Hand-over note: visit to a university flight laboratory

The laboratory studies how dragonflies steer. It builds and repairs its own rigs, and wants a small robot dragonfly: a tailless flyer with four flapping wings, on a stand for open days. It needs ten a year, for its own tests and for partner groups.

What it must do:
- Steer by its wings alone. The researchers want to change each wing's stroke size, centre and timing separately, in flight.
- Carry a 1 g sensor.
- Hover for at least 3 minutes on its own battery with that sensor aboard.
- Climb for a few seconds with a lift of at least 1.1 times its loaded weight.

Limits:
- Wing span at most 200 mm, to fit the flight cage.
- Flying mass at most 38 g without the sensor.

Surroundings and connections:
- Indoors, still air, 15 to 30 °C.
- The bench outlets give 14.8 V DC through two-way plugs of 2.0 mm pitch. The robot must run from these as well as from its battery, but never from both at once.
- It is flown over a 2.4 GHz radio link. If the link drops, the drive must stop.
- With the power off, the wings must return to mid-stroke by themselves, so that every run starts alike.

Care:
- Wings get broken. The laboratory must be able to change one at its own bench and keep the motors.

The stand:
- It shows the robot leaning back, so that people standing at a table look onto its front.
- Height with the robot at most 170 mm, wings at rest; feet within a circle of 80 mm.
- It must not fall over when tilted by 8 degrees.
- It is for display only. The robot is taken off it to run.

# The design

**What the air asks of each wing**

I start with the wings, because everything else has to carry them. A span of 180 mm leaves room in the cage. With the stroke axes 35 mm apart, each wing reaches 72.5 mm from its axis. The chord falls from 28.5 mm at the root to 15.8 at the tip, which gives the area a second moment of about 2.52 million mm⁴ about the axis.

At 30 Hz and ±90 degrees the wing peaks at 2π × 30 × π/2 = 296 rad/s. With a lift coefficient of 1.6, the mean lift is ½ × 1.2 × 1.6 × 296²/2 × 2.52e-6 = 0.106 N. I count 0.107 N a wing, or 43.6 gf for four. Hovering at 29 Hz and ±82 degrees gives (29 × 82 / (30 × 90))² = 0.78 of that, 33.8 gf. I estimate the air's torque at mid-stroke as 8.4 N mm at full effort. That makes 6.5 in hover, or 4.0 rms. Lift and torque both need a bench test.

**Four strokes that share nothing**

A crank would turn one motor's steady rotation into flapping, but it fixes the stroke's size. Steering would then need extra servos. I give each wing its own reversing motor, so that size, centre and timing become commands. Wing pitch needs no drive: the film hangs behind a stiff spar and the air twists it at each reversal.

Reversing has a price. Wing, moved air, gear and geared rotor have an estimated 373 g mm² about the stroke axis. Turning them round at 30 Hz takes 373e-9 × 188² × 1.57 = 21 N mm, twice what the motor can give. So a spring has to do it, and the motor only replaces what the air takes. At 12.0 N mm/rad the wing resonates at 28.6 Hz, and the same spring pulls it back towards mid-stroke when the power is off.

The spring is a torsion coil of flat wire, 0.8 across by 0.4, with 19 turns of 4.9 mm mean diameter. At ±90 degrees it carries 18.9 N mm: 6 × 18.9 / (0.4 × 0.8²) × 1.12 for curvature = 496 N/mm². I expect about 600 to be endurable. Both legs are bonded along their length, so the coil bears a pure moment and doesn't rub.

**Motor and teeth**

The motor is a slotless brushless one, 6 by 20 mm, rated at 0.36 N mm. Put straight on the wing shaft, it would be eleven times too weak. One stage of 6 to 82 teeth gives 13.7. At 0.9 efficiency that is 4.4 N mm rated and 10.1 at the 0.75 A limit, against 4.0 rms in hover and 8.4 peak in a climb. An 8-tooth pinion would be easier to cut, but the ratio falls to 10.25 and hover asks 0.43 N mm of the motor.

A full climb takes 0.63 A. With a hot winding of 11 ohm that is 6.9 V, plus 4.4 V of back-EMF: 11.3 V. Three lithium cells give 11.1 V, so the pack has four, which also matches the bench supply.

Six teeth need a profile shift of about 0.63 against undercut and get 0.65, and straight ones would barely overlap. A helix of 12 degrees lifts the contact ratio from 1.10 to 1.37. The pinion is brass, turned and hobbed. The sector gear is acetal, milled and hobbed, with windows to save inertia.

Printed pieces won't hold such a mesh by themselves. Each motor therefore sits in a slot with 0.15 mm of travel each way. It is slid into close mesh, drawn back a little, and bonded there.

**Two boards as the body**

The robot needs a power stage and a flight controller anyway. A separate chassis would carry two plates that can carry themselves, so the boards are the frame: 0.8 mm FR4, 12 mm apart. At each end two motors lie side by side between them, 8 mm between axes. Adding the gear centres of 13.5 mm puts the stroke axes at ±17.5. The gears swing through the planes of the boards, which is why the boards have narrow necks; 1.2 mm stays free there.

Each wing turns on a 1.5 mm carbon rod in two ball bearings, one in an end support and one in a middle support that serves fore and hind wing. Lift peaks near 0.21 N at 52 mm, and over 41 mm between bearings that is 0.27 N on each. The teeth add 8.4 / 12.6 = 0.67 N and the wing's own fling about 0.4 N, mostly on the end bearing. That is still little, so the shaft sets the bearing size. The hind shafts run on past the tail to hold the hind wings' root edges. The film starts 7.7 mm from the axis, which passes the rims of the screw heads by about 0.2 mm near full stroke. That is on nominal sizes, and hand-fitted film can use it up, so each wing must be turned through its stroke by hand and trimmed where it touches.

The spar is a carbon tube, 0.8 by 0.4 mm. Even the spring's whole 18.9 N mm at its root would give 18.9 / 0.047 = 400 N/mm², well within the 1,000 and more that pultruded carbon bears in bending.

At ten robots a year no mould makes sense. Supports and wing holders are resin prints, with bores finished in jigs. The motor mounts are printed in ABS, which stands warm motors better than PLA. Ten dowels in one drilling run of the driver board locate mounts and supports; the screws only clamp.

**Wires, assembly and repair**

The battery lies between the boards at the centre of mass: 9.6 mm thick plus 0.5 of foam tape. The single supply lead takes either the battery's plug or the bench's. It is threaded through two holes that take its pull. Flat motor leads pass round the driver board's edge to sockets on its back, and a six-way flat cable joins the boards. No wire crosses a moving joint. An arming line in that cable puts the motor bridges to sleep if the link is lost.

Mounts and supports go on the driver board first. Each wing then comes in from the side, its spring leg into the mount and its gear into mesh, and the shaft is passed through. The mesh is set while everything is open. The controller board, with the battery on it, closes the frame.

To change a wing, that board comes off again. The wing leaves with its end support, and a hot iron frees the spring's legs. The motor stays bonded; the backlash must be checked afterwards.

The stand is a three-legged printed foot, a 3 mm square aluminium post and a cradle screwed to the back. A lean of 45 degrees shows the front and lets the cradle's socket print without support.

**Check against the brief**

- Steering by separate strokes: each wing has its own drive, so the means are there; steering in flight is to be tested.
- Span: 180 mm, met.
- Flying mass: budgeted at 33 g; my sum of the pieces is nearer 34 with bare boards, which leaves 4 g for their components. To be weighed.
- Sensor, 1 g: the lift is there on paper and is to be tested; the sensor has no mount and is only taped to the front board. Even with bare boards, hover then takes about 84 degrees and 4.2 N mm rms of the rated 4.4, and leaves 6 degrees for steering, which is narrow. The rating carries 4.4 / 4.0 × 33.8 = 37 g, so the boards' components must keep to 2 g, not the 4 that the mass limit leaves; steering then has 4 degrees. The fitted boards must be weighed before release; if their components come to more, the excess has to be saved elsewhere in the robot, since a stronger motor would add mass and leave the steering still less stroke.
- Climb: 43.6 / 39 = 1.12 at the mass limit with the sensor. That is under 2% above the 1.1 asked, on an assumed lift coefficient, so it isn't shown. The lift must be measured before release; if it falls short, mass must come off, since the stroke is already full. The air alone takes 5.1 N mm rms, over the rating, so seconds only.
- Hover time: 45 mAh at an estimated 0.64 A is 4.2 minutes to empty. To be tested.
- Supply: 14.8 V, one inlet, 2.0 mm plug, met.
- Loss of link: provided for, to be tested. The radio and its antenna are on the front board; whether they hold a 2.4 GHz link beside the carbon shafts is also open until tried.
- Return to mid-stroke: the springs pull the wings back, but with only 0.21 N mm per degree, and the motor's friction counts 13.7 times at the wing. How near they stop isn't shown; that friction must be measured and the error worked out before release; if it is too large for runs to start alike, motors that turn more freely are needed.
- Temperature: the room's 15 K move the mesh by about 0.02 mm, within the backlash set, but the motors' own heat comes on top. To be tested.
- Wing change: possible and the motors stay, but it is slow, skilled work.
- Stand: leans the robot back by 45 degrees, 147 mm high on a 71 mm circle, met. The feet's edge is 19.3 mm from the post and the mass about 100 mm up, so it tips at 11 degrees. Met. It is for display only: two screws release the robot to run.

The weak spots are my own trades. The spring has only a fifth in hand on an assumed limit, and the mesh depends on a careful hand. Sample springs must be cycled at ±90 degrees before release; if they break, the coil needs a larger wire section and more turns. In a climb the hind pair runs a quarter beat behind. With all four wings in step, 4 × 11.3 V × 0.63 A would draw peaks of 2 A from the battery, all that its cells may give; with the delay one pair reverses while the other pulls, and the peaks are about 1 A. The model doesn't have any saving of mass yet to make up for heavier board components.

design.py (build123d, millimetres) builds the pieces and their assembly, and ends with product, the parts list, where each made piece names the folder of its shop programs. Its other words: bodies: what moves as one, the first standing still; joins: how the copies of a body hold; joints: a tree, each at 0 in the pose drawn; couples: gears, screws, belts and cables; springs: their two ends; cables: drawn only; order: each copy with the way it comes from, and how far; show: about six seconds of the product at work; yearly: how many are made in a year; spec: the ratings, loads, sizes and flows of such a product; drives: what moves each axis; tools: tool points with their payload; balances: it walks, flies, swims or balances. Part 1 of 2:

FILE: design.py
"""Four-winged robot dragonfly on its display stand: one resonant direct drive for each wing, between two circuit boards.

Body axes: x along the span, y through the boards toward the back, z along the body toward the head.
Drive axes: z along the wing shaft away from the body's middle, x outboard along the spar.
"""
from math import acos, atan2, cos, degrees, hypot, pi, radians, sin, tan

from build123d import *


# ---- Layout
SPAN = 180
SHAFT_X = 17.5  # stroke axes from the centre line
SPAR_Z = 40.1  # leading edges from the body's middle
END_Z = 43.2  # end supports from the body's middle
STROKE, HOVER_STROKE = 90, 82  # each way
PITCH = 60  # each way; the outer wing meets the air at 30 degrees, where its lift is 1.6 times its drag
BEAT_HZ = 30  # at the most, to climb; the wings hover at 29, close to their resonance
WING_LIFT, LIFT_R = 0.107, 52  # newtons on each wing at the most, and where along the spar they act
AIR_NMM = 8.4  # the air's torque on a wing at mid-stroke with that lift
SPARE_LIFT_KG = 0.001
LEAN = 45  # of the body on its stand
BODY_AT = (0, 0, 109.5)  # over the post, so that the stand bears a tilt of 10 degrees

# ---- Boards
BOARD_T = 0.8
BOARD_GAP = 12
BOARD_END = 46.5
EAR_R = 1.9  # round each outer screw
NUT_EAR_R = 2.2  # round the driver board's stand nuts
ARM_INNER = 41.2
NECK_X, NECK_Z = 5.1, 31.7
WAIST_X, WAIST_TOP, WAIST_FOOT = 8.2, 29, 9.3
CROWN_X, CROWN_RUN = 5.5, 2  # the raised ends of the controller board
DRIVER_CROWN_X = 7.6
BRIDGE_EAR_X, BRIDGE_EAR_Z = 10.2, (23.5, 33)  # the driver board's ears, which carry the motors' bridges
BOARD_CORNER_R = 0.8
BOARD_HOLE = 1.8
MOUNT_SCREWS_Z = (25.5, 31.5)
END_SCREWS = [(side * SHAFT_X, end * END_Z) for end in (1, -1) for side in (-1, 1)]
MIDDLE_SCREWS = [(side * SHAFT_X, 0) for side in (-1, 1)]
MOUNT_SCREWS = [(0, end * z) for end in (1, -1) for z in MOUNT_SCREWS_Z]

# Dowels ISO 2338 1 x 3, in holes of one drilling run of the driver board, locate the mounts and supports; the screws only clamp
DOWEL_D, DOWEL_L = 1, 3
DOWEL_SEAT_D = DOWEL_D + 0.05  # bond line; each dowel is bonded in the jig that holds its piece by the bores
SUPPORT_DOWEL_X, MOUNT_DOWELS_Z = 3, (23.3, 33.7)  # inboard of each shaft; on the centre line
FRAME_DOWELS = [(x - SUPPORT_DOWEL_X * x / SHAFT_X, z) for x, z in END_SCREWS + MIDDLE_SCREWS] + [(0, end * z) for end in (1, -1) for z in MOUNT_DOWELS_Z]

LINK_Z, LINK_WAYS, FLEX_PITCH = -19.9, 6, 0.5  # the flat cable between the boards
LINK_MOUTH_X = (-7.6, -5.4)  # its sockets on the controller board and on the driver board
MOTOR_SOCKET, MOTOR_WAYS = (5.2, 15.8), 8  # mouth of each motor's socket, on the driver board's back and facing outboard
ANTENNA_X = 10  # the chip antenna, on the controller board's inner face
SWITCH_Z = 43.3  # the main switch on the driver board's back, its knob level with the head end
LEAD_D = 1  # thin-walled wire of 0.25 mm2
LEAD_X, LEAD_HOLE, LEAD_HOLES_Z = (-1.7, 2.5), 1.2, -44.3  # the lead is threaded through two holes, which take its pull
LEAD_PADS_Z = -38.3

# ---- Screws: 1.6 thread-cutting screws for plastics, with a wafer head and a cross recess
SCREW_D, SCREW_PITCH, SCREW_L = 1.6, 0.5, 4
SCREW_HEAD_D, SCREW_HEAD_H = 3.2, 0.6
PILOT_D = 1.3
STAND_SCREW_L, STAND_HEAD_D, STAND_HEAD_H, STAND_PITCH = 12, 2.8, 1.2, 0.35  # machine screws M1.6
SPACER_D, SPACER_WALL, SPACER_L = 2.6, 0.4, 9.4  # steel sleeves through the cradle, which take the stand screws' pull
# The stand nuts are flanged inserts M1.6: they stay in the robot, and hold the middle supports on the driver board
NUT_D, NUT_L, NUT_FLANGE_D, NUT_FLANGE_T = 2.5, 3.2, 3.6, 0.4
NUT_SEAT_D, NUT_SEAT_DEPTH, NUT_BOSS_D = NUT_D + 0.05, 2.7, 4.2

# ---- Gearing
MODULE, PRESSURE_ANGLE = 0.3, 20
HELIX = 12  # right hand on the pinion, left on the gear, so that each tooth takes over well before the last lets go
TRANSVERSE_MODULE = MODULE / cos(radians(HELIX))
PINION_TEETH, GEAR_TEETH = 6, 82
PROFILE_SHIFT = 0.65  # plus on the pinion, so that it is not undercut; minus on the gear
PINION_TOPPING = 0.075  # off its tips, to leave them a land
BACKLASH = 0.02  # on each wheel
RATIO = GEAR_TEETH / PINION_TEETH
CENTRES = TRANSVERSE_MODULE * (PINION_TEETH + GEAR_TEETH) / 2
GEAR_R = TRANSVERSE_MODULE * GEAR_TEETH / 2 + MODULE * (1 - PROFILE_SHIFT)
PINION_R = TRANSVERSE_MODULE * PINION_TEETH / 2 + MODULE * (1 + PROFILE_SHIFT) - PINION_TOPPING
GEAR_Z, GEAR_T = 37.7, 1.2
GEAR_HALF_ARC = 115
GEAR_BORE = 6.6  # round the spring
GEAR_PINS = [(0, -4.8), (0, 4.8)]  # two dowels hold the gear on the holder and take its torque without play
GEAR_PIN_HOLE = DOWEL_D - 0.05  # the usual press fit of a 1 mm pin in an acetal wheel
GEAR_PIN_SEAT_D = DOWEL_D + 0.15  # in the holder; the dowels are bonded while a jig holds the teeth true to the holder's bore
WINDOW_D, WINDOW_R, WINDOW_STEP, WINDOWS = 4, 8.9, 42, 5
EYE_D, EYE_R = 1.4, 4.7  # small holes between the windows
PINION_Z, PINION_L = 37.4, 1.8
PINION_PLAY = 0.02  # for retaining compound, since a press fit would overload the motor's bearings

# ---- Motor: slotless brushless 6 x 20 with Hall sensors
MOTOR_D, MOTOR_L, MOTOR_FACE_Z = 6, 20, 33.9
MOTOR_NOSE_D, MOTOR_NOSE_L = 4.5, 2.5
MOTOR_SHAFT_D, MOTOR_SHAFT_L, MOTOR_SHAFT_FLAT = 0.8, 5.4, 0.3  # the flat from the axis
MAGNET_D, MAGNET_L = 2.6, 13
MOTOR_X = SHAFT_X - CENTRES
MOTOR_OHMS, MOTOR_NMM_PER_A, MOTOR_RATED_NMM = 8.8, 1.09, 0.36
MOTOR_LIMIT_A = 0.75  # held by the driver board, which measures the phase currents
MESH_EFFICIENCY = 0.9
VOLTS = 14.8

# ---- Motor mount
MOUNT_Z = (24, 34.8)
SLEEVE_Z = 27.5  # where the motors' sleeves begin; two thirds of each motor lie bare in the wings' draught
HEEL_Z, HEEL_H = 22.1, 2.8  # the web's heel, for the inner dowel
MOUNT_WALL = 0.9
MOTOR_SEAT_D = MOTOR_D + 0.1  # bond line
# Each seat is a slot along the line of centres, and its motor goes in dry. With the wing in its bearings, the motor is slid along the lip
# into close mesh, drawn back to give the backlash, and held there while the epoxy that is wicked into the slot sets.
MESH_TRAVEL = 0.15  # each way
MOUNT_LIP_HOLE = MOTOR_NOSE_D + 0.2
MOUNT_WEB = 3.2
ARM_X, ARM_W, ARM_T = 13, 2.8, 2.8  # the arms that anchor the springs
ANCHOR_D, ANCHOR_DEPTH = 0.95, 6.1
LEAD_IN = 0.3

# ---- Shafts and supports; ball bearing 681X, 1.5 x 4 x 1.2
SHAFT_D, SHAFT_Z = 1.5, 0.3
SHAFT_PLAY = 0.02  # off the rod, as a bond line in holder and bearings
FORE_SHAFT_L, HIND_SHAFT_L = 44, 70
BEARING_D, BEARING_W = 4, 1.2
INNER_RING_D, OUTER_RING_BORE = 2.3, 2.4
BEARING_SEAT_D = BEARING_D + 0.02
SHOULDER_D = 3.3
SUPPORT_D, SUPPORT_H, POST_W = 6, 3.2, 3.3
SUPPORT_BLEND = 1
SUPPORT_LID, SUPPORT_LID_HOLE = 0.8, 2
TOE_W, TOE_H = 2.2, DOWEL_L - BOARD_T  # the toe that carries a support's dowel

# ---- Spring: one close-wound coil of flat music wire on an arbor; its last five turns lie inside the gear and the holder's cup
# Both legs are bonded along their length, so that the coil bears a pure moment and stays on its axis. It is free at mid-stroke.
# It is tuned to the wing, the moved air, the gear and the geared rotor.
# The coil is as wide as stress-relieved stock wire needs to bear the full stroke each way for good
SPRING_R, SPRING_Z = 2.45, 31.2  # the height is that of the mount's leg
WIRE_W, WIRE_H = 0.8, 0.4  # across the axis and along it; coiling thickens its inner edge, for which the pitch leaves room
SPRING_TURNS, SPRING_PITCH = 19, 0.47
SPRING_TOP_Z = SPRING_Z + SPRING_TURNS * SPRING_PITCH
MOUNT_LEG, HOLDER_LEG = 10.5, 6.7
LEG_PLAY = 0.1  # bond line in the holder's slot

# ---- Wing holder
CUP_D, CUP_BORE, CUP_TOP_Z = 7.4, 6.1, 41.3
ARBOR_D = 3.6  # 0.9 of the coil's bore when it is wound up
HUB_COLLAR_D = 2.2  # bears on the inner ring only
FLANGE_D, FLANGE_T = 8, 0.6  # the gear's seat
PIN_BOSS_D = 2.4
NOSE_W, NOSE_X, NOSE_TOP_Z, NOSE_R = 2.6, 7.1, 41, 0.4
FAN_R, FAN_PLAY = 6, 0.1  # the fan that lies in the gear's notch

# ---- Wing
WING_R = SPAN / 2 - SHAFT_X
SPAR_D, SPAR_FOOT = 0.8, 3.6
SPAR_INSIDE_D = 0.4  # the spar is a tube
SPAR_BORE = SPAR_D + 0.05  # bond line
FILM_T, TAPE_T = 0.02, 0.04
SLEEVE_PLAY = 0.05
SLEEVE_SLOPE, SLEEVE_LAP, SLEEVE_BEND_R = 25, 1.5, 1  # how each sleeve comes back onto the panel
SLEEVE_DEPTH = 5.5  # where the spar's sleeve ends and the plain panel begins
ROOT_SLOPE, ROOT_LAP = 7, 2  # the root sleeve's run-in, and its lap on the panel
SLACK_X, SLACK_R, SLACK_RISE = 7.6, 0.6, 1.8
WING_ROOT_X, ROOT_TOP, ROOT_CHORD = 7.7, 9.4, 28.5  # the open corner passes the supports at full stroke
TRAILING_EDGE = [(20, -26.6), (55.5, -20), (WING_R, -15.8)]
VEIN_W, VEIN_T = 0.8, 0.15
VEINS = {"Inner": ((8.3, -1.4), 27.5, 65), "Middle": ((9.1, -0.9), 50, 22), "Outer": ((46.5, -0.9), 29.5, 29.5)}  # start, length, angle to the spar
TAB_W, TAB_L = 3.6, 5
SPAR_TABS_X = (WING_ROOT_X + TAB_W / 2, 47, WING_R - TAB_W / 2)
ROOT_TAB_Z = -11.3

# ---- Battery: four cells 231518 in series; it is charged through its own plug, and comes off with the controller board
CELL, CELLS = (15, 2.3, 18), 4
PACK_WRAP, PACK_HEAD = 0.4, 4  # wrap and room to swell; folded tabs and protection board
BATTERY = (CELL[0] + PACK_WRAP, CELLS * CELL[1] + PACK_WRAP, CELL[2] + PACK_HEAD)
BATTERY_TAPE, BATTERY_TAPE_R = (12, 18, 0.5), 1

# ---- Lead plug and battery plug: a mating pair, two ways at 2.0 pitch
PLUG_L, PLUG_W, PLUG_H, PLUG_PITCH = 8.5, 6.2, 4, 2
PLUG_WALL, PLUG_MOUTH = 0.6, 4.2
PLUG_AT, PLUG_HEADING = (10.4, 0, -66.8), (-7, 0, -2.2)
BATTERY_PLUG_L, BATTERY_PLUG_AT = 6.5, (0, 9.8, -24)  # behind the driver board, where no wing reaches
BATTERY_WIRES_X = -5  # where its wires run down the driver board's back

# ---- Stand: for display, with the plugs apart; the robot is taken off it to run
POST_A, POST_Z = 3, (16.5, 96.5)
SOCKET_A, SOCKET_PLAY = 5.6, 0.3
FOOT_TOP, FOOT_TURN = 24.5, 195
LEG_W, LEG_EDGE_R = 4, 0.5
LEG_OUTLINE = [(0, 13.7), (2.5, 13.7), (25, 8.3), (32, 2.8), (32, 0), (35.5, 0), (35.5, 5), (25, 13), (0, 20.5)]
CRADLE_W, CRADLE_T, CRADLE_HOLE = 4.6, 3.8, SPACER_D + 0.1
CRADLE_SOCKET_Z, CRADLE_TAIL = (87, 103.5), 10
CRADLE_GROOVE = (3, 0.9)  # over the battery's wires

BOTTOM = (Align.CENTER, Align.CENTER, Align.MIN)
TOP = (Align.CENTER, Align.CENTER, Align.MAX)
BOARD_FACE = BOARD_GAP / 2 + BOARD_T
BODY = Pos(*BODY_AT) * Rot(-LEAN, 0, 0)
CRADLE = BODY * Pos(0, BOARD_FACE + NUT_FLANGE_T, 0) * Rot(-90, 0, 0)


def polar(r, angle):
    return r * cos(radians(angle)), r * sin(radians(angle))


# ---------------------------------------------------------------- boards
def board_outline(crown_x, ears):
    """The waisted outline with its six screw ears; a quarter, mirrored twice."""
    arm_top = END_Z + EAR_R
    low, high = BRIDGE_EAR_Z
    shoulder = [(NECK_X, high + 2), (WAIST_X, high), (BRIDGE_EAR_X, high), (BRIDGE_EAR_X, low), (WAIST_X, low - 1)] if ears else [(NECK_X, NECK_Z), (WAIST_X, WAIST_TOP)]
    flank = [(NECK_X, ARM_INNER), *shoulder, (WAIST_X, WAIST_FOOT)]
    crown = [(crown_x, BOARD_END), (crown_x + CROWN_RUN, arm_top)]
    reach, tip_r = hypot(SHAFT_X - WAIST_X, WAIST_FOOT), NUT_EAR_R if ears else EAR_R
    tangent = degrees(atan2(WAIST_FOOT, WAIST_X - SHAFT_X) - acos(tip_r / reach))
    tip = Vector(SHAFT_X, 0) + Vector(polar(tip_r, tangent))
    with BuildSketch() as outline:
        with BuildLine():
            Polyline((SHAFT_X + tip_r, 0), (0, 0), (0, BOARD_END), *crown, (SHAFT_X, arm_top))
            ThreePointArc((SHAFT_X, arm_top), (SHAFT_X + EAR_R, END_Z), (SHAFT_X, END_Z - EAR_R))
            Polyline((SHAFT_X, END_Z - EAR_R), *flank, tip)
            RadiusArc(tip, (SHAFT_X + tip_r, 0), tip_r)
        make_face()
        fillet([v for v in outline.vertices() if any(hypot(v.X - x, v.Y - y) < 0.01 for x, y in flank + crown)], BOARD_CORNER_R)
        mirror(about=Plane.YZ)
        mirror(about=Plane.XZ)
    return outline.sketch


CONTROLLER_HOLES = [(BOARD_HOLE, END_SCREWS + MIDDLE_SCREWS + MOUNT_SCREWS)]
DRIVER_HOLES = [(BOARD_HOLE, END_SCREWS + MOUNT_SCREWS), (NUT_SEAT_D, MIDDLE_SCREWS), (DOWEL_D, FRAME_DOWELS), (LEAD_HOLE, [(x, LEAD_HOLES_Z) for x in LEAD_X])]


def make_board(outline, holes):
    with BuildPart() as board:
        extrude(outline, BOARD_T, dir=(0, 0, 1))
        for d, places in holes:
            with Locations(*places):
                Hole(d / 2)
    return board.part


def make_controller_board():
    return make_board(board_outline(CROWN_X, ears=False), CONTROLLER_HOLES)


def make_driver_board():
    return make_board(board_outline(DRIVER_CROWN_X, ears=True), DRIVER_HOLES)


# ---------------------------------------------------------------- frame
def support_outline():
    """A bearing ring with a post toward each board."""
    with BuildSketch() as outline:
        Circle(SUPPORT_D / 2)
        Rectangle(POST_W, BOARD_GAP)
        fillet([v for v in outline.vertices() if abs(v.Y) < SUPPORT_D / 2 and abs(abs(v.X) - POST_W / 2) < 0.01], SUPPORT_BLEND)
    return outline.sketch


def post_face(side):
    """The end of a support's post, looking into it: 1 on the driver board, -1 on the controller board."""
    return Plane((0, side * BOARD_GAP / 2, 0), x_dir=(1, 0, 0), z_dir=(0, -side, 0))


def toe():
    with BuildSketch(mode=Mode.PRIVATE) as outline:
        with Locations((-SUPPORT_DOWEL_X / 2, 0)):
            SlotCenterToCenter(SUPPORT_DOWEL_X, TOE_W)
        with Locations((-SUPPORT_DOWEL_X, 0)):
            Circle(DOWEL_SEAT_D / 2, mode=Mode.SUBTRACT)
    return outline.sketch


def make_end_support():
    """With a toe on both posts, so that one piece serves all four corners."""
    with BuildPart() as support:
        extrude(support_outline(), SUPPORT_H / 2, both=True)
        chamfer([e for e in support.edges() if abs(e.center().Z) > SUPPORT_H / 2 - 0.01 and abs(e.center().Y) < BOARD_GAP / 2 - 0.01], LEAD_IN)
        with BuildSketch(post_face(1), post_face(-1)):
            add(toe())
        extrude(amount=TOE_H)
        with BuildSketch(Plane.XZ):  # seat, shoulder and the lid's hole
            floor = BEARING_W - SUPPORT_H / 2
            lid = SUPPORT_H / 2 - SUPPORT_LID
            Polygon((0, -SUPPORT_H / 2), (BEARING_SEAT_D / 2 + LEAD_IN, -SUPPORT_H / 2), (BEARING_SEAT_D / 2, LEAD_IN - SUPPORT_H / 2), (BEARING_SEAT_D / 2, floor),
                    (SHOULDER_D / 2, floor), (SHOULDER_D / 2, lid), (SUPPORT_LID_HOLE / 2, lid), (SUPPORT_LID_HOLE / 2, SUPPORT_H / 2 - LEAD_IN),
                    (SUPPORT_LID_HOLE / 2 + LEAD_IN, SUPPORT_H / 2), (0, SUPPORT_H / 2), align=None)
        revolve(axis=Axis.Z, mode=Mode.SUBTRACT)
        with Locations(Plane.XZ):
            Hole(PILOT_D / 2)
    return support.part


def make_middle_support():
    """The rear post has a boss for the stand nut, and the toe."""
    with BuildPart() as support:
        extrude(support_outline(), SUPPORT_H / 2, both=True)
        chamfer([e for e in support.edges() if abs(e.center().Z) > SUPPORT_H / 2 - 0.01 and abs(e.center().Y) < BOARD_GAP / 2 - 0.01], LEAD_IN)
        with BuildSketch(post_face(1)):
            add(toe())
        extrude(amount=TOE_H)
        with Locations(post_face(1)):
            Cylinder(NUT_BOSS_D / 2, NUT_SEAT_DEPTH + SUPPORT_LID, align=BOTTOM)
            Cylinder(NUT_SEAT_D / 2, NUT_SEAT_DEPTH, align=BOTTOM, mode=Mode.SUBTRACT)
        with BuildSketch(Plane.XZ):  # a seat for each shaft, with one shoulder between them
            floor = SUPPORT_H / 2 - BEARING_W
            Polygon((0, 0), (SHOULDER_D / 2, 0), (SHOULDER_D / 2, floor), (BEARING_SEAT_D / 2, floor), (BEARING_SEAT_D / 2, SUPPORT_H / 2 - LEAD_IN),
                    (BEARING_SEAT_D / 2 + LEAD_IN, SUPPORT_H / 2), (0, SUPPORT_H / 2), align=None)
            mirror(about=Plane.XZ)
        revolve(axis=Axis.Z, mode=Mode.SUBTRACT)
        with Locations(post_face(-1)):
            Cylinder(PILOT_D / 2, BOARD_GAP / 2, align=BOTTOM, mode=Mode.SUBTRACT)
    return support.part


def spring_anchors():
    """Mouth and direction of the hole in each of the mount's arms."""
    return [((side * ARM_X, -side * SPRING_R, SPRING_Z - MOTOR_FACE_Z), (-side, 0, 0)) for side in (-1, 1)]


def make_motor_mount():
    """Two motor sleeves on a web that stands between the boards; z = 0 at the motors' front faces, +y on the driver board."""
    low, high, sleeve, heel, leg = (z - MOTOR_FACE_Z for z in (*MOUNT_Z, SLEEVE_Z, HEEL_Z, SPRING_Z))
    with BuildPart() as mount:
        with BuildSketch(Plane.YZ):
            Polygon((-BOARD_GAP / 2, high), (-BOARD_GAP / 2, low), (BOARD_GAP / 2 - HEEL_H, low), (BOARD_GAP / 2 - HEEL_H, heel), (BOARD_GAP / 2, heel), (BOARD_GAP / 2, high), align=None)
        extrude(amount=MOUNT_WEB / 2, both=True)
        with BuildSketch(Plane.XY.offset(sleeve)):
            with GridLocations(2 * MOTOR_X, 0, 2, 1):
                SlotCenterToCenter(2 * MESH_TRAVEL, MOTOR_SEAT_D + 2 * MOUNT_WALL)
        extrude(amount=high - sleeve)
        for turn in (0, 180):
            with BuildSketch(Rot(0, 0, turn) * Plane.XZ.offset(SPRING_R).location):
                under, over = leg - ARM_T / 2, leg + ARM_T / 2
                Polygon((MOTOR_X, under), (ARM_X, under), (ARM_X, over), (ARM_X + over - high, high), (MOTOR_X, high), align=None)
            extrude(amount=ARM_W / 2, both=True)
        for width, depth in ((MOTOR_SEAT_D, low), (MOUNT_LIP_HOLE, high)):  # motor seats and the openings in their lips
            with BuildSketch():
                with GridLocations(2 * MOTOR_X, 0, 2, 1):
                    SlotCenterToCenter(2 * MESH_TRAVEL, width)
            extrude(amount=depth, mode=Mode.SUBTRACT)
        with BuildSketch(Plane.XY.offset(sleeve)):  # lead-ins
            with GridLocations(2 * MOTOR_X, 0, 2, 1):
                SlotCenterToCenter(2 * MESH_TRAVEL, MOTOR_SEAT_D + 2 * LEAD_IN)
        extrude(amount=LEAD_IN, taper=45, mode=Mode.SUBTRACT)
        with Locations(*[Pos(0, 0, z - MOTOR_FACE_Z) * post_face(side).location for z in MOUNT_SCREWS_Z for side in (1, -1)]):
            Cylinder(PILOT_D / 2, SCREW_L, align=BOTTOM, mode=Mode.SUBTRACT)
        with Locations(*[Pos(0, 0, z - MOTOR_FACE_Z) * post_face(1).location for z in MOUNT_DOWELS_Z]):
            Cylinder(DOWEL_SEAT_D / 2, TOE_H, align=BOTTOM, mode=Mode.SUBTRACT)
        with Locations(*[Plane(mouth, z_dir=way) for mouth, way in spring_anchors()]):
            Cylinder(ANCHOR_D / 2, ANCHOR_DEPTH, align=BOTTOM, mode=Mode.SUBTRACT)
            Cone(ANCHOR_D / 2 + LEAD_IN, ANCHOR_D / 2, LEAD_IN, align=BOTTOM, mode=Mode.SUBTRACT)
    return mount.part


# ---------------------------------------------------------------- drive
def tooth_gap(teeth, shift):
    """One involute gap, centred on +x, from the root circle to just beyond the tips."""
    alpha, pitch_r = atan2(tan(radians(PRESSURE_ANGLE)), cos(radians(HELIX))), TRANSVERSE_MODULE * teeth / 2
    base_r, root_r, out_r = pitch_r * cos(alpha), pitch_r + MODULE * (shift - 1.25), pitch_r + MODULE * (shift + 1.05)
    involute = lambda a: tan(a) - a
    at_pitch = (TRANSVERSE_MODULE * pi / 2 - 2 * MODULE * shift * tan(alpha) + BACKLASH) / (2 * pitch_r)
    half = lambda r: degrees(at_pitch + involute(acos(min(base_r / r, 1))) - involute(alpha))
    start_r = max(base_r, root_r)
    radii = [start_r + (out_r - start_r) * share for share in (0, 0.1, 0.3, 0.6, 1)]
    with BuildSketch(mode=Mode.PRIVATE) as gap:
        with BuildLine():
            for way in (1, -1):
                flank = [polar(r, way * half(r)) for r in radii]
                ThreePointArc(*flank[:3])
                ThreePointArc(*flank[2:])
                if root_r < start_r:
                    Line(polar(root_r, way * half(root_r)), polar(start_r, way * half(start_r)))
            for r in (root_r, out_r):
                ThreePointArc(polar(r, half(r)), (r, 0), polar(r, -half(r)))
        make_face()
    return gap.sketch


def helical_gap(teeth, shift, width, helix):
    """The gap twisted through a wheel's width; it is centred on +x halfway up."""
    twist = degrees(2 * width * tan(radians(helix)) / (TRANSVERSE_MODULE * teeth))
    return Solid.extrude_linear_with_rotation(tooth_gap(teeth, shift).face().rotate(Axis.Z, -twist / 2), (0, 0, 0), (0, 0, width), twist)


def gear_notch():
    """The part of the wheel that never meets the pinion."""
    edge = 180 - GEAR_HALF_ARC
    with BuildSketch(mode=Mode.PRIVATE) as notch:
        Polygon((0, 0), polar(3 * GEAR_R, -edge), polar(3 * GEAR_R, edge), align=None)
    return notch.sketch


def gear_holes():
    """Centre and diameter of the windows, the eyes, the dowels' holes and the bore."""
    first = 180 - WINDOW_STEP * (WINDOWS - 1) / 2
    return ([(polar(WINDOW_R, first + k * WINDOW_STEP), WINDOW_D) for k in range(WINDOWS)]
            + [(polar(EYE_R, first + (k + 0.5) * WINDOW_STEP), EYE_D) for k in range(WINDOWS - 1)]
            + [(centre, GEAR_PIN_HOLE) for centre in GEAR_PINS] + [((0, 0), GEAR_BORE)])


def make_sector_gear():
    gap, notch = helical_gap(GEAR_TEETH, -PROFILE_SHIFT, GEAR_T, -HELIX), gear_notch()
    with BuildPart() as gear:
        with BuildSketch():
            Circle(GEAR_R)
            add(notch, mode=Mode.SUBTRACT)
            for centre, d in gear_holes():
                with Locations(centre):
                    Circle(d / 2, mode=Mode.SUBTRACT)
        extrude(amount=GEAR_T)
        with PolarLocations(0, GEAR_TEETH):
            add(gap, mode=Mode.SUBTRACT)
    return gear.part


def pinion_bore():
    """A D for the motor's flatted shaft."""
    with BuildSketch(mode=Mode.PRIVATE) as bore:
        Circle((MOTOR_SHAFT_D + PINION_PLAY) / 2)
        split(bisect_by=Plane.YZ.offset(MOTOR_SHAFT_FLAT + PINION_PLAY / 2), keep=Keep.BOTTOM)
    return bore.sketch


def make_pinion():
    gap, bore = helical_gap(PINION_TEETH, PROFILE_SHIFT, PINION_L, HELIX), pinion_bore()
    with BuildPart() as pinion:
        with BuildSketch():
            Circle(PINION_R)
            add(bore, mode=Mode.SUBTRACT)
        extrude(amount=PINION_L)
        with PolarLocations(0, PINION_TEETH, 180 / PINION_TEETH):
            add(gap, mode=Mode.SUBTRACT)
    return pinion.part


HOLDER_Z = GEAR_Z + GEAR_T


def make_wing_holder():
    """A cup over the spring's end, with the spring's arbor inside it, the gear's seat round it and the spar's socket; z = 0 lies on the gear."""
    fan = offset(gear_notch(), -FAN_PLAY)
    ceiling = SPRING_TOP_Z + (WIRE_H + LEG_PLAY) / 2 - HOLDER_Z
    arbor_end, collar_top = SPRING_Z - WIRE_H / 2 - HOLDER_Z, END_Z - SUPPORT_H / 2 - HOLDER_Z
    with BuildPart() as holder:
        with Locations((0, NOSE_W / 2, 0)):
            Box(NOSE_X, NOSE_W + SPRING_R, NOSE_TOP_Z - HOLDER_Z, align=(Align.MIN, Align.MAX, Align.MIN))
        fillet(holder.edges().filter_by(Axis.X).group_by(Axis.Z)[-1], NOSE_R)
        Cylinder(CUP_D / 2, CUP_TOP_Z - HOLDER_Z, align=BOTTOM)
        Cylinder(FLANGE_D / 2, FLANGE_T, align=BOTTOM)
        Cylinder(HUB_COLLAR_D / 2, collar_top, align=BOTTOM)
        with BuildSketch():
            SlotCenterPoint((0, 0), GEAR_PINS[1], PIN_BOSS_D)
            with Locations(*GEAR_PINS):
                Circle(GEAR_PIN_SEAT_D / 2, mode=Mode.SUBTRACT)
        extrude(amount=DOWEL_L - GEAR_T)
        with BuildSketch():
            Circle(FAN_R)
            add(fan, mode=Mode.INTERSECT)
        extrude(amount=-GEAR_T)
        with BuildSketch(Plane.XY.offset(ceiling)):  # the coil's room and its leg's slot
            Circle(CUP_BORE / 2)
            with Locations((0, -SPRING_R)):
                Rectangle(NOSE_X, WIRE_W + LEG_PLAY, align=(Align.MIN, Align.CENTER))
        extrude(amount=-ceiling - GEAR_T, mode=Mode.SUBTRACT)
        with Locations((0, 0, arbor_end)):
            Cylinder(ARBOR_D / 2, ceiling - arbor_end, align=BOTTOM)
        chamfer(holder.edges().group_by(Axis.Z)[0], LEAD_IN)
        Hole(SHAFT_D / 2)
        with Locations(Plane.YZ.offset(SPAR_FOOT) * Pos(0, SPAR_Z - HOLDER_Z)):
            Cylinder(SPAR_BORE / 2, NOSE_X, align=BOTTOM, mode=Mode.SUBTRACT)
    return holder.part


def make_spring():
    """A right-hand torsion coil, with a straight leg inboard for the mount at z = 0 and one outboard for the holder."""
    top = SPRING_TOP_Z - SPRING_Z
    with BuildPart() as spring:
        with BuildLine() as coil:
            add(Helix(SPRING_PITCH, top, SPRING_R, mode=Mode.PRIVATE).rotate(Axis.Z, -90))
        with BuildSketch(Plane.YZ * Pos(-SPRING_R, 0)):
            Rectangle(WIRE_W, WIRE_H)
        sweep(path=coil.wire(), is_frenet=True)
        for z, length in ((0, -MOUNT_LEG), (top, HOLDER_LEG)):
            with BuildSketch(Plane.YZ * Pos(-SPRING_R, z)):
                Rectangle(WIRE_W, WIRE_H)
            extrude(amount=length)
    return spring.part


# ---------------------------------------------------------------- wing
PANEL_Y = SPAR_D / 2 + SLEEVE_PLAY + FILM_T / 2  # the film's middle plane, before the spar
ROOT_SLEEVE_R = (SHAFT_D + SLEEVE_PLAY - FILM_T) / 2


def sleeve_run(radius, slope, flat_end, lift=0, lap=SLEEVE_LAP):
    """Middle line of a strip that comes in along the panel from u = flat_end, wraps a rod at the origin and returns.
    Gives its start and its steps: a length, or (radius, angle). lift: how far outside the film it lies."""
    steps, start = [], (flat_end, -PANEL_Y - lift)
    if slope:
        ramp = (radius * cos(radians(slope)) - PANEL_Y - SLEEVE_BEND_R * (1 - cos(radians(slope)))) / sin(radians(slope))
        steps += [flat_end - ramp * cos(radians(slope)) - (radius + SLEEVE_BEND_R) * sin(radians(slope)), (SLEEVE_BEND_R - lift, slope), ramp]
    else:
        steps += [flat_end]
    back = (radius * cos(radians(SLEEVE_SLOPE)) + PANEL_Y - 1.5 * FILM_T - SLEEVE_BEND_R * (1 - cos(radians(SLEEVE_SLOPE)))) / sin(radians(SLEEVE_SLOPE))
    return start, steps + [(radius + lift, -180 - slope - SLEEVE_SLOPE), back, (SLEEVE_BEND_R - lift, SLEEVE_SLOPE), lap]


TAPE_LIFT = (FILM_T + TAPE_T) / 2
SPAR_SLEEVE = sleeve_run(PANEL_Y, 0, SLEEVE_DEPTH)
SLACK = [WING_ROOT_X + ROOT_LAP - SLACK_X, (SLACK_R, -90), SLACK_RISE, (SLACK_R, 180), SLACK_RISE, (SLACK_R, -90)]
ROOT_SLEEVE = (WING_ROOT_X + ROOT_LAP, -PANEL_Y - FILM_T), SLACK + sleeve_run(ROOT_SLEEVE_R, ROOT_SLOPE, SLACK_X - 4 * SLACK_R, FILM_T)[1]
SPAR_TAB = sleeve_run(PANEL_Y, 0, TAB_L, TAPE_LIFT)
ROOT_TAB = sleeve_run(ROOT_SLEEVE_R, ROOT_SLOPE, TAB_L, FILM_T + TAPE_LIFT)
ALONG_SPAR = Plane((0, 0, 0), x_dir=(0, 0, -1), z_dir=(1, 0, 0))


def folded(run, thickness):
    """The section of a strip of that thickness along a sleeve's run."""
    start, steps = run
    with BuildSketch(mode=Mode.PRIVATE) as section:
        with BuildLine():
            ends = []
            for side in (thickness / 2, -thickness / 2):
                at, way = Vector(start) + Vector(0, -side), Vector(-1, 0)
                ends.append(at)
                for step in steps:
                    edge = JernArc(at, way, step[0] - side * (1 if step[1] > 0 else -1), step[1]) if isinstance(step, tuple) else Line(at, at + way * step)
                    at, way = edge @ 1, edge % 1
                ends.append(at)
            Line(ends[0], ends[2])
            Line(ends[1], ends[3])
        make_face()
    return section.sketch


PANEL = [(WING_ROOT_X, -SLEEVE_DEPTH), (WING_ROOT_X, -ROOT_CHORD), *TRAILING_EDGE, (WING_R, -SLEEVE_DEPTH)]


def make_membrane(side):
    """The panel with its sleeve round the spar, along +x for a right wing and -x for a left one."""
    sleeve = folded(SPAR_SLEEVE, FILM_T)
    with BuildPart() as membrane:
        with BuildSketch(Plane.XZ.offset(PANEL_Y)):
            Polygon(*PANEL, align=None)
        extrude(amount=FILM_T / 2, both=True)
        with BuildSketch(ALONG_SPAR.offset(WING_ROOT_X)):
            add(sleeve)
        extrude(amount=WING_R - WING_ROOT_X)
        if side < 0:
            mirror(about=Plane.YZ, mode=Mode.REPLACE)
    return membrane.part


def make_right_membrane():
    return make_membrane(1)


def make_left_membrane():
    return make_membrane(-1)


def make_wrap(run, thickness, width):
    section = folded(run, thickness)
    with BuildPart() as wrap:
        with BuildSketch():
            add(section)
        extrude(amount=width / 2, both=True)
    return wrap.part


def make_root_sleeve():
    return make_wrap(ROOT_SLEEVE, FILM_T, ROOT_CHORD - ROOT_TOP)


def make_spar_tab():
    return make_wrap(SPAR_TAB, TAPE_T, TAB_W)


def make_root_tab():
    return make_wrap(ROOT_TAB, TAPE_T, TAB_W)


def make_carbon_rod(d, length):
    with BuildPart() as rod:
        Cylinder(d / 2, length, align=BOTTOM)
        chamfer(rod.edges().filter_by(GeomType.CIRCLE), d / 10)
    return rod.part


def make_spar():
    rod = make_carbon_rod(SPAR_D, WING_R - SPAR_FOOT)
    with BuildPart() as spar:
        add(rod)
        Hole(SPAR_INSIDE_D / 2)
    return spar.part


def make_vein(length):
    with BuildPart() as vein:
        Box(length, VEIN_W, VEIN_T, align=(Align.MIN, Align.CENTER, Align.MIN))
    return vein.part


# ---------------------------------------------------------------- stand
def make_foot():
    with BuildPart() as leg:
        with BuildSketch(Plane.XZ):
            Polygon(*LEG_OUTLINE, align=None)
        extrude(amount=LEG_W / 2, both=True)
        fillet([e for e in leg.edges() if min(e.center().X, e.center().Z) > 0.01 and abs(e.center().Y) > LEG_W / 4], LEG_EDGE_R)
    with BuildPart() as foot:
        with PolarLocations(0, 3, FOOT_TURN):
            add(leg.part)
        with Locations((0, 0, FOOT_TOP)):
            Box(SOCKET_A, SOCKET_A, FOOT_TOP - LEG_OUTLINE[0][1], align=TOP)
            Box(POST_A + SOCKET_PLAY, POST_A + SOCKET_PLAY, FOOT_TOP - POST_Z[0], align=TOP, mode=Mode.SUBTRACT)
        chamfer([e for e in foot.edges().group_by(Axis.Z)[-1] if e.length < SOCKET_A - 1], LEAD_IN)
    return foot.part


def make_post():
    with BuildPart() as post:
        Box(POST_A, POST_A, POST_Z[1] - POST_Z[0], align=BOTTOM)
    return post.part


def make_cradle():
    """A bar across the driver board's back, with a tail that carries the post's slanted socket; z = 0 lies on the stand nuts."""
    mouth = CRADLE.inverse() * Pos(0, 0, CRADLE_SOCKET_Z[0])
    with BuildPart() as cradle:
        with BuildSketch():
            SlotCenterToCenter(2 * SHAFT_X, CRADLE_W)
            Rectangle(SOCKET_A, CRADLE_TAIL, align=(Align.CENTER, Align.MIN))
        extrude(amount=CRADLE_T)
        with Locations(mouth):
            Box(SOCKET_A, SOCKET_A, CRADLE_SOCKET_Z[1] - CRADLE_SOCKET_Z[0], align=BOTTOM)
            Box(POST_A + SOCKET_PLAY, POST_A + SOCKET_PLAY, POST_Z[1] - CRADLE_SOCKET_Z[0], align=BOTTOM, mode=Mode.SUBTRACT)
        split(bisect_by=Plane.XY)
        chamfer(cradle.faces().sort_by(Axis(mouth))[0].inner_wires()[0].edges(), LEAD_IN)
        with GridLocations(2 * SHAFT_X, 0, 2, 1):
            Hole(CRADLE_HOLE / 2)
        with Locations((BATTERY_WIRES_X, 0, 0)):
            Box(CRADLE_GROOVE[0], CRADLE_W, CRADLE_GROOVE[1], align=BOTTOM, mode=Mode.SUBTRACT)
    return cradle.part


def make_stand_spacer():
    with BuildPart() as spacer:
        Cylinder(SPACER_D / 2, SPACER_L, align=BOTTOM)
        Hole(SPACER_D / 2 - SPACER_WALL)
    return spacer.part


def make_battery_tape():
    with BuildPart() as tape:
        with BuildSketch():
            RectangleRounded(*BATTERY_TAPE[:2], BATTERY_TAPE_R)
        extrude(amount=BATTERY_TAPE[2])
    return tape.part


# ---------------------------------------------------------------- bought parts
def make_motor_stator():
    with BuildPart() as stator:
        Cylinder(MOTOR_D / 2, MOTOR_L, align=TOP)
        Cylinder(MOTOR_NOSE_D / 2, MOTOR_NOSE_L, align=BOTTOM)
        chamfer(stator.edges().filter_by(GeomType.CIRCLE).filter_by(lambda e: e.radius > MOTOR_NOSE_D / 2 + 0.1), 0.15)
        Hole(MOTOR_SHAFT_D / 2 + 0.02)
        with Locations((0, 0, -MOTOR_L / 2)):
            Cylinder(MAGNET_D / 2 + 0.1, MAGNET_L + 0.1, mode=Mode.SUBTRACT)
    return stator.part


def make_motor_rotor():
    with BuildPart() as rotor:
        with Locations((0, 0, MOTOR_SHAFT_L)):
            Cylinder(MOTOR_SHAFT_D / 2, MOTOR_SHAFT_L + MOTOR_L, align=TOP)
        chamfer(rotor.edges().group_by(Axis.Z)[-1], 0.05)
        with Locations((MOTOR_SHAFT_FLAT, 0, PINION_Z - MOTOR_FACE_Z)):  # the pinion stops at the flat's end
            Box(MOTOR_SHAFT_D, MOTOR_SHAFT_D, MOTOR_SHAFT_L, align=(Align.MIN, Align.CENTER, Align.MIN), mode=Mode.SUBTRACT)
        with Locations((0, 0, -MOTOR_L / 2)):
            Cylinder(MAGNET_D / 2, MAGNET_L)
    return rotor.part


def make_ring(outside, bore):
    with BuildPart() as ring:
        Cylinder(outside / 2, BEARING_W, align=BOTTOM)
        Hole(bore / 2)
    return ring.part


def make_screw(length, head_d, head_h):
    with BuildPart() as screw:
        Cylinder(head_d / 2, head_h, align=BOTTOM)
        fillet(screw.edges().group_by(Axis.Z)[-1], head_h / 2)
        Cylinder(SCREW_D / 2, length, align=TOP)
        chamfer(screw.edges().group_by(Axis.Z)[0], 0.2)
        with BuildSketch(Plane.XY.offset(head_h)):
            Rectangle(1.6, 0.4)
            Rectangle(0.4, 1.6)
        extrude(amount=-0.75 * head_h, mode=Mode.SUBTRACT)
    return screw.part


def make_dowel():
    with BuildPart() as dowel:
        Cylinder(DOWEL_D / 2, DOWEL_L, align=BOTTOM)
        chamfer(dowel.edges().filter_by(GeomType.CIRCLE), DOWEL_D / 10)
    return dowel.part


def make_stand_nut():
    """z = 0 under the flange; the knurl is left out"""
    with BuildPart() as nut:
        Cylinder(NUT_FLANGE_D / 2, NUT_FLANGE_T, align=BOTTOM)
        Cylinder(NUT_D / 2, NUT_L, align=TOP)
        chamfer(nut.edges().group_by(Axis.Z)[0], 0.15)
        Hole(SCREW_D / 2)
    return nut.part


def make_battery():
    with BuildPart() as battery:
        Box(*BATTERY)
        fillet(battery.edges().filter_by(Axis.Z), 1)
    return battery.part


def make_lead_plug():
    """Two-way receptacle; the wires enter at z = 0, the mouth opens toward +z."""
    with BuildPart() as plug:
        Box(PLUG_W - 2 * PLUG_WALL, PLUG_H - 0.8, PLUG_L, align=BOTTOM)
        with Locations((0, 0, 1)):
            Box(PLUG_W, PLUG_H, 1, align=BOTTOM)
        with Locations((0, 0, PLUG_L)):
            Box(PLUG_W, PLUG_H, 5, align=TOP)
            Box(PLUG_W - 2 * PLUG_WALL, PLUG_H - 2 * PLUG_WALL, PLUG_MOUTH, align=TOP, mode=Mode.SUBTRACT)
        with Locations((0, -PLUG_H / 2, PLUG_L - 2)):
            Box(1.6, 1.4, 1.6, mode=Mode.SUBTRACT)  # catch window
        with Locations(*[(side * PLUG_PITCH / 2, 0, PLUG_L - 1) for side in (-1, 1)]):
            Box(0.5, 0.5, 3.5, align=TOP)
    return plug.part


def make_battery_plug():
    """The lead plug's mate, with shrouded contacts; the wires enter at z = 0."""
    width, height, grip = PLUG_W - 2 * PLUG_WALL - 0.1, PLUG_H - 2 * PLUG_WALL - 0.1, BATTERY_PLUG_L - PLUG_MOUTH
    with BuildPart() as plug:
        Box(width, height, BATTERY_PLUG_L, align=BOTTOM)
        chamfer(plug.edges().group_by(Axis.Z)[-1], LEAD_IN)
        Box(PLUG_W, height, grip, align=BOTTOM)
        with Locations((0, -height / 2, grip + 2)):
            Cone(0.7, 0.3, 0.3, rotation=(90, 0, 0), align=BOTTOM)  # catch
        with Locations(*[(side * PLUG_PITCH / 2, 0, BATTERY_PLUG_L) for side in (-1, 1)]):
            Box(0.7, 0.7, 3.5, align=TOP, mode=Mode.SUBTRACT)
    return plug.part


# ---------------------------------------------------------------- places
CORNERS = {"fore left": (-1, 1), "fore right": (1, 1), "hind right": (1, -1), "hind left": (-1, -1)}  # side, end
DRIVES = [BODY * Plane((side * SHAFT_X, 0, 0), x_dir=(side, 0, 0), z_dir=(0, 0, end)).location for side, end in CORNERS.values()]
WINGS = [(BODY * Pos(side * SHAFT_X, 0, end * SPAR_Z), side) for side, end in CORNERS.values()]
BEARINGS = [drive * Pos(0, 0, z) for z in (SUPPORT_H / 2 - BEARING_W, END_Z - SUPPORT_H / 2) for drive in DRIVES]
FRONT = BODY * Pos(0, -BOARD_FACE, 0) * Rot(90, 0, 0)
BACK = BODY * Pos(0, BOARD_FACE, 0) * Rot(90, 0, 0)
PLUG = BODY * Plane(PLUG_AT, x_dir=Vector(PLUG_HEADING).cross(Vector(0, -1, -0.6)), z_dir=PLUG_HEADING).location


def vein_place(name, side):
    (x, z), _, angle = VEINS[name]
    return Plane.XZ.offset(PANEL_Y + FILM_T / 2 + TAPE_T).location * Pos(side * x, z) * Rot(0, 0, -90 + side * (90 - angle))  # the gap is transfer tape


def on_shaft(z, side):
    return Pos(0, 0, z) * Rot(0, 90 - 90 * side, 0)


if __name__ == "__main__":
    mount, end_support, middle_support = make_motor_mount(), make_end_support(), make_middle_support()
    stator, rotor, pinion, gear, holder = make_motor_stator(), make_motor_rotor(), make_pinion(), make_sector_gear(), make_wing_holder()
    spring, dowel, nut = make_spring(), make_dowel(), make_stand_nut()
    outer_ring, inner_ring = make_ring(BEARING_D, OUTER_RING_BORE), make_ring(INNER_RING_D, SHAFT_D)
    fore_shaft, hind_shaft = make_carbon_rod(SHAFT_D - SHAFT_PLAY, FORE_SHAFT_L), make_carbon_rod(SHAFT_D - SHAFT_PLAY, HIND_SHAFT_L)
    spar = make_spar()
    left_membrane, right_membrane = make_left_membrane(), make_right_membrane()
    root_sleeve, spar_tab, root_tab = make_root_sleeve(), make_spar_tab(), make_root_tab()
    veins = {name: make_vein(length) for name, (_, length, _) in VEINS.items()}
    screw, stand_screw, spacer = make_screw(SCREW_L, SCREW_HEAD_D, SCREW_HEAD_H), make_screw(STAND_SCREW_L, STAND_HEAD_D, STAND_HEAD_H), make_stand_spacer()
    assembly = Compound(children=[
        BACK * make_driver_board(),  # Driver board-1
        FRONT * Pos(0, 0, -BOARD_T) * make_controller_board(),  # Controller board-1

        *[BODY * Rot(0, turn, 0) * Pos(0, 0, MOTOR_FACE_Z) * mount for turn in (0, 180)],  # Motor mount
        *[BODY * on_shaft(0, side) * Pos(SHAFT_X, 0, 0) * middle_support for side in (-1, 1)],  # Middle support
        *[drive * Pos(0, 0, END_Z) * end_support for drive in DRIVES],  # End support
        *[drive * Pos(-CENTRES, 0, MOTOR_FACE_Z) * stator for drive in DRIVES],  # Motor stator
        *[drive * Pos(-CENTRES, 0, MOTOR_FACE_Z) * rotor for drive in DRIVES],  # Motor rotor
        *[drive * Pos(-CENTRES, 0, PINION_Z) * pinion for drive in DRIVES],  # Pinion
        *[drive * Pos(0, 0, GEAR_Z) * gear for drive in DRIVES],  # Sector gear
        *[drive * Pos(0, 0, HOLDER_Z) * holder for drive in DRIVES],  # Wing holder
        *[drive * Pos(0, 0, SPRING_Z) * spring for drive in DRIVES],  # Outer spring
        *[BACK * Pos(x, z) * dowel for x, z in FRAME_DOWELS],  # Dowel
        *[drive * Pos(x, y, GEAR_Z) * dowel for drive in DRIVES for x, y in GEAR_PINS],  # Dowel
        *[place * outer_ring for place in BEARINGS],  # Bearing outer ring
        *[place * inner_ring for place in BEARINGS],  # Bearing inner ring
        *[drive * Pos(0, 0, SHAFT_Z) * fore_shaft for drive in DRIVES[:2]],  # Fore shaft
        *[drive * Pos(0, 0, SHAFT_Z) * hind_shaft for drive in DRIVES[2:]],  # Hind shaft
        *[drive * Pos(SPAR_FOOT, 0, SPAR_Z) * Rot(0, 90, 0) * spar for drive in DRIVES],  # Spar
        *[wing * left_membrane for wing, side in WINGS if side < 0],  # Left membrane
        *[wing * right_membrane for wing, side in WINGS if side > 0],  # Right membrane
        *[wing * vein_place("Inner", side) * veins["Inner"] for wing, side in WINGS],  # Inner vein
        *[wing * vein_place("Middle", side) * veins["Middle"] for wing, side in WINGS],  # Middle vein
        *[wing * vein_place("Outer", side) * veins["Outer"] for wing, side in WINGS],  # Outer vein
        *[wing * ALONG_SPAR.offset(side * x).location * spar_tab for wing, side in WINGS for x in SPAR_TABS_X],  # Spar tab
        *[wing * on_shaft(-(ROOT_TOP + ROOT_CHORD) / 2, side) * root_sleeve for wing, side in WINGS],  # Root sleeve
        *[wing * on_shaft(ROOT_TAB_Z, side) * root_tab for wing, side in WINGS],  # Root tab
        *[FRONT * Pos(x, z) * screw for x, z in END_SCREWS + MIDDLE_SCREWS + MOUNT_SCREWS],  # Frame screw
        *[BACK * Pos(x, z) * Rot(180, 0, 0) * screw for x, z in END_SCREWS + MOUNT_SCREWS],  # Frame screw
        FRONT * Pos(0, 0, -BOARD_T - BATTERY_TAPE[2]) * make_battery_tape(),  # Battery tape-1
        BODY * Pos(0, BATTERY_TAPE[2] + (BATTERY[1] - BOARD_GAP) / 2, 0) * make_battery(),  # Battery-1
        PLUG * make_lead_plug(),  # Lead plug-1
        BODY * Pos(*BATTERY_PLUG_AT) * Rot(180, 0, 0) * make_battery_plug(),  # Battery plug-1
        *[BACK * Pos(x, z) * Rot(180, 0, 0) * nut for x, z in MIDDLE_SCREWS],  # Stand nut
        CRADLE * make_cradle(),  # Cradle-1
        *[CRADLE * Pos(side * SHAFT_X, 0, SPACER_L) * stand_screw for side in (-1, 1)],  # Stand screw
        *[CRADLE * Pos(side * SHAFT_X, 0, 0) * spacer for side in (-1, 1)],  # Stand spacer
        Pos(0, 0, POST_Z[0]) * make_post(),  # Post-1
        Pos(0, 0, 0) * make_foot(),  # Foot-1
    ])


# ---------------------------------------------------------------- product
def at(place, *point):
    return [round(v, 3) for v in (place * Pos(*point)).position]


def way(place, *direction):
    return [round(v, 6) for v in ((place * Pos(*direction)).position - place.position).normalized()]


def copies(name, *numbers):
    return [f"{name}-{n}" for n in numbers]


def made(name, material, finish, **more):
    return {name: {"folder": name.lower().replace(" ", "_"), "material": material, "finish": finish, **more}}


def cutting_thread(length):
    return [{"male": True, "d": SCREW_D, "pitch": -SCREW_PITCH, "from": [0, 0, 0], "to": [0, 0, -length]}]


def carbon(name, area, length):
    return {"bought": f"pultruded carbon fibre {name}, cut to {length:g}", "material": "carbon fibre", "finish": "black plastic", "grams": round(area * length * 0.00155, 4)}


def core(d, finish, *points):
    """A wire on the frame through (place, heading) pairs in body axes."""
    return {"d": d, "finish": finish, "through": [["frame", at(BODY, *point), way(BODY, *heading)] for point, heading in points]}


def flex_cores(ways):
    return [(k - (ways - 1) / 2) * FLEX_PITCH for k in range(ways)]


def beat(left=HOVER_STROKE, right=HOVER_STROKE, centre=0, hind_lag=0):
    """One wing beat in quarters, from the amplitude on each side; each wing's trailing edge lags its stroke."""
    quarters = []
    for phase in (90, 180, 270, 360):
        move = {}
        for name, (side, end) in CORNERS.items():
            speed, place = polar(1, phase - hind_lag * (end < 0))
            move |= {f"{name} stroke": round(centre + (right if side > 0 else left) * place), f"{name} pitch": round(PITCH * speed)}
        quarters.append({"move": move, "seconds": 0.28, "steady": True})
    return quarters


MOTOR = "brushless DC motor 6 x 20 with Hall sensors, preloaded bearings and flat lead, shaft 0.8 with flat, 8.8 ohm, 1.09 mNm/A, 0.36 mNm rated"
BEARING = "ball bearing 681X, 1.5 x 4 x 1.2"
SHAFTS = copies("Fore shaft", 1, 2) + copies("Hind shaft", 1, 2)
MEMBRANES = ["Left membrane-1", "Right membrane-1", "Right membrane-2", "Left membrane-2"]
TO_FRONT, TO_BACK, TO_HEAD, TO_TAIL = way(BODY, 0, -1, 0), way(BODY, 0, 1, 0), way(BODY, 0, 0, 1), way(BODY, 0, 0, -1)
bodies, joins, joints, couples, drives, springs, loads, tips = {"frame": []}, [], [], [], [], [], [], []
build_mount = {end: [{"put": [f"Motor mount-{m}"]}, {"put": copies("Dowel", 5 + 2 * m, 6 + 2 * m), "from": TO_BACK, "travel": 5}] for m, end in ((1, 1), (2, -1))}
build_supports, build_wings = [], []

for n, ((name, (side, end)), drive, shaft, membrane) in enumerate(zip(CORNERS.items(), DRIVES, SHAFTS, MEMBRANES), 1):
    arm, wing, rotor_body = f"{name} arm", f"{name} wing", f"{name} rotor"
    tabs, vein_copies = copies("Spar tab", 3 * n - 2, 3 * n - 1, 3 * n), [f"{vein} vein-{n}" for vein in VEINS]
    mount_copy, holder_copy, spring_copy = f"Motor mount-{1 if end > 0 else 2}", f"Wing holder-{n}", f"Outer spring-{n}"
    support_dowel, gear_pins = f"Dowel-{END_SCREWS.index((side * SHAFT_X, end * END_Z)) + 1}", copies("Dowel", len(FRAME_DOWELS) + 2 * n - 1, len(FRAME_DOWELS) + 2 * n)
    forward, outboard, endward, inward = way(BODY, 0, 0, -side), way(drive, 1, 0, 0), way(drive, 0, 0, 1), way(drive, 0, 0, -1)
    bodies[arm] = [shaft, f"Sector gear-{n}", holder_copy, *gear_pins, f"Spar-{n}", f"Root sleeve-{n}", f"Root tab-{n}", *copies("Bearing inner ring", n, n + 4)]
    bodies[wing] = [membrane, *vein_copies, *tabs]
    bodies[rotor_body] = [f"Motor rotor-{n}", f"Pinion-{n}"]
    joins += [[f"Motor stator-{n}", mount_copy, "glue"],  # once its mesh is set, before the controller board goes on
              [f"Pinion-{n}", f"Motor rotor-{n}", "glue"],
              [f"Bearing outer ring-{n}", f"Middle support-{1 if side < 0 else 2}", "glue"], [f"Bearing outer ring-{n + 4}", f"End support-{n}", "glue"],
              [support_dowel, f"End support-{n}", "glue"],
              *[[pin, f"Sector gear-{n}", "press"] for pin in gear_pins], *[[pin, holder_copy, "glue"] for pin in gear_pins],
              [spring_copy, mount_copy, "glue"],  # its other leg is bonded in the holder's slot likewise; a hot iron on a leg frees it
              # The shaft goes in last and dry, and its bonds are wicked in; a weak one in the middle bearing lets the wing come out with its end support
              *[[ring, shaft, "glue"] for ring in copies("Bearing inner ring", n, n + 4)],
              [holder_copy, shaft, "glue"], [f"Spar-{n}", holder_copy, "glue"],
              # The root sleeve is only tacked, with a spot of rubber cement; rubbed free, it slides off the shaft's inner end on a fore wing and off the tail end on a hind one; the spring comes off the inner end
              [f"Root sleeve-{n}", shaft, "glue"], [f"Root tab-{n}", f"Root sleeve-{n}", "glue"],
              [membrane, f"Spar-{n}", "glue"],  # at the sleeve's inboard end only, so that the film is not flung outward
              *[[part, membrane, "glue"] for part in [*vein_copies, *tabs, f"Root sleeve-{n}"]]]
    joints += [{"name": f"{name} stroke", "type": "hinge", "on": "frame", "moves": arm, "at": at(drive, 0, 0, SPAR_Z), "axis": forward, "range": [-STROKE, STROKE]},
               {"name": f"{name} pitch", "type": "hinge", "on": arm, "moves": wing, "at": at(drive, WING_R / 2, 0, SPAR_Z), "axis": [1, 0, 0], "range": [-PITCH, PITCH],
                "flexes": membrane, "holds_by": "load"},
               {"name": f"{name} motor", "type": "hinge", "on": "frame", "moves": rotor_body, "at": at(drive, -CENTRES, 0, MOTOR_FACE_Z), "axis": forward}]
    couples += [{"follows": f"{name} motor", "drive": f"{name} stroke", "ratio": -RATIO, "between": [f"Pinion-{n}", f"Sector gear-{n}"]}]
    drives += [{"joint": f"{name} stroke", "by": [f"Motor stator-{n}", f"Motor rotor-{n}"], "brake": False, "speed": round(2 * pi * BEAT_HZ * STROKE),
                "rated": round(MOTOR_RATED_NMM * RATIO * MESH_EFFICIENCY / 1000, 5), "peak": round(MOTOR_LIMIT_A * MOTOR_NMM_PER_A * RATIO * MESH_EFFICIENCY / 1000, 4)}]
    springs += [{"copy": spring_copy, "from": ["frame", at(drive, -MOUNT_LEG, -SPRING_R, SPRING_Z)], "to": [arm, at(drive, HOLDER_LEG, -SPRING_R, SPRING_TOP_Z)]}]
    loads += [{"on": f"Spar-{n}", "newtons": WING_LIFT, "way": TO_HEAD, "at": at(drive, LIFT_R, 0, SPAR_Z)}, {"joint": f"{name} stroke", "newton_metres": AIR_NMM / 1000}]
    tips += [{"on": f"Spar-{n}", "at": at(drive, WING_R, 0, SPAR_Z), "payload_kg": 0}]
    build_mount[end] += [
        {"group": f"{name} motor", "steps": [{"put": [f"Motor stator-{n}", f"Motor rotor-{n}"]}, {"put": [f"Pinion-{n}"], "from": endward, "travel": 6}]},
        {"put": [f"@{name} motor"], "from": inward, "travel": 25}]
    build_supports += [
        {"group": f"{name} support", "steps": [{"put": [f"End support-{n}"]}, {"put": [support_dowel], "from": TO_BACK, "travel": 5},
                                               {"put": [f"Bearing outer ring-{n + 4}", f"Bearing inner ring-{n + 4}"], "from": inward, "travel": 5}]},
        {"put": [f"@{name} support"], "from": TO_FRONT, "travel": 10},
        {"put": [f"Frame screw-{11 + END_SCREWS.index((side * SHAFT_X, end * END_Z))}"], "from": TO_BACK, "travel": 8}]
    # A whole wing comes in from the side, its spring's leg into the mount and its gear into mesh; then the shaft pins it between its bearings
    build_wings += [
        {"group": f"{name} unit", "steps": [
            {"put": [holder_copy]}, {"put": [f"Sector gear-{n}"], "from": inward, "travel": 10}, {"put": gear_pins, "from": endward, "travel": 5},
            {"put": [spring_copy], "from": inward, "travel": 12}, {"put": [f"Spar-{n}"], "from": outboard, "travel": 10},
            {"group": f"{name} film", "steps": [
                {"put": [membrane]}, {"put": tabs, "from": TO_HEAD, "travel": 8}, *[{"put": [vein], "from": TO_FRONT, "travel": 5} for vein in vein_copies],
                {"group": f"{name} root", "steps": [{"put": [f"Root sleeve-{n}"]}, {"put": [f"Root tab-{n}"], "from": TO_HEAD, "travel": 8}]},
                {"put": [f"@{name} root"], "from": TO_FRONT, "travel": 5}]},
            {"put": [f"@{name} film"], "from": outboard, "travel": 80}]},
        {"put": [f"@{name} unit"], "from": outboard, "travel": 25},
        {"put": [shaft], "from": endward, "travel": 75}]

build_frame = [{"put": ["Driver board-1"]}]
for m, end in ((1, 1), (2, -1)):
    joins += [[pin, f"Motor mount-{m}", "glue"] for pin in copies("Dowel", 5 + 2 * m, 6 + 2 * m)]
    build_frame += [{"group": f"mount {m}", "steps": build_mount[end]}, {"put": [f"@mount {m}"], "from": TO_FRONT, "travel": 15},
                    {"put": copies("Frame screw", 13 + 2 * m, 14 + 2 * m), "from": TO_BACK, "travel": 8}]
for m, (fore, hind) in enumerate(((1, 4), (2, 3)), 1):
    joins += [[part, f"Middle support-{m}", "glue"] for part in (f"Dowel-{4 + m}", f"Stand nut-{m}")] + [[f"Stand spacer-{m}", "Cradle-1", "glue"]]
    build_frame += [{"group": f"middle {m}", "steps": [
        {"put": [f"Middle support-{m}"]}, {"put": [f"Dowel-{4 + m}"], "from": TO_BACK, "travel": 5},
        *[{"put": [f"Bearing outer ring-{n}", f"Bearing inner ring-{n}"], "from": source, "travel": 5} for n, source in ((fore, TO_HEAD), (hind, TO_TAIL))]]},
        {"put": [f"@middle {m}"], "from": TO_FRONT, "travel": 10}, {"put": [f"Stand nut-{m}"], "from": TO_BACK, "travel": 6}]
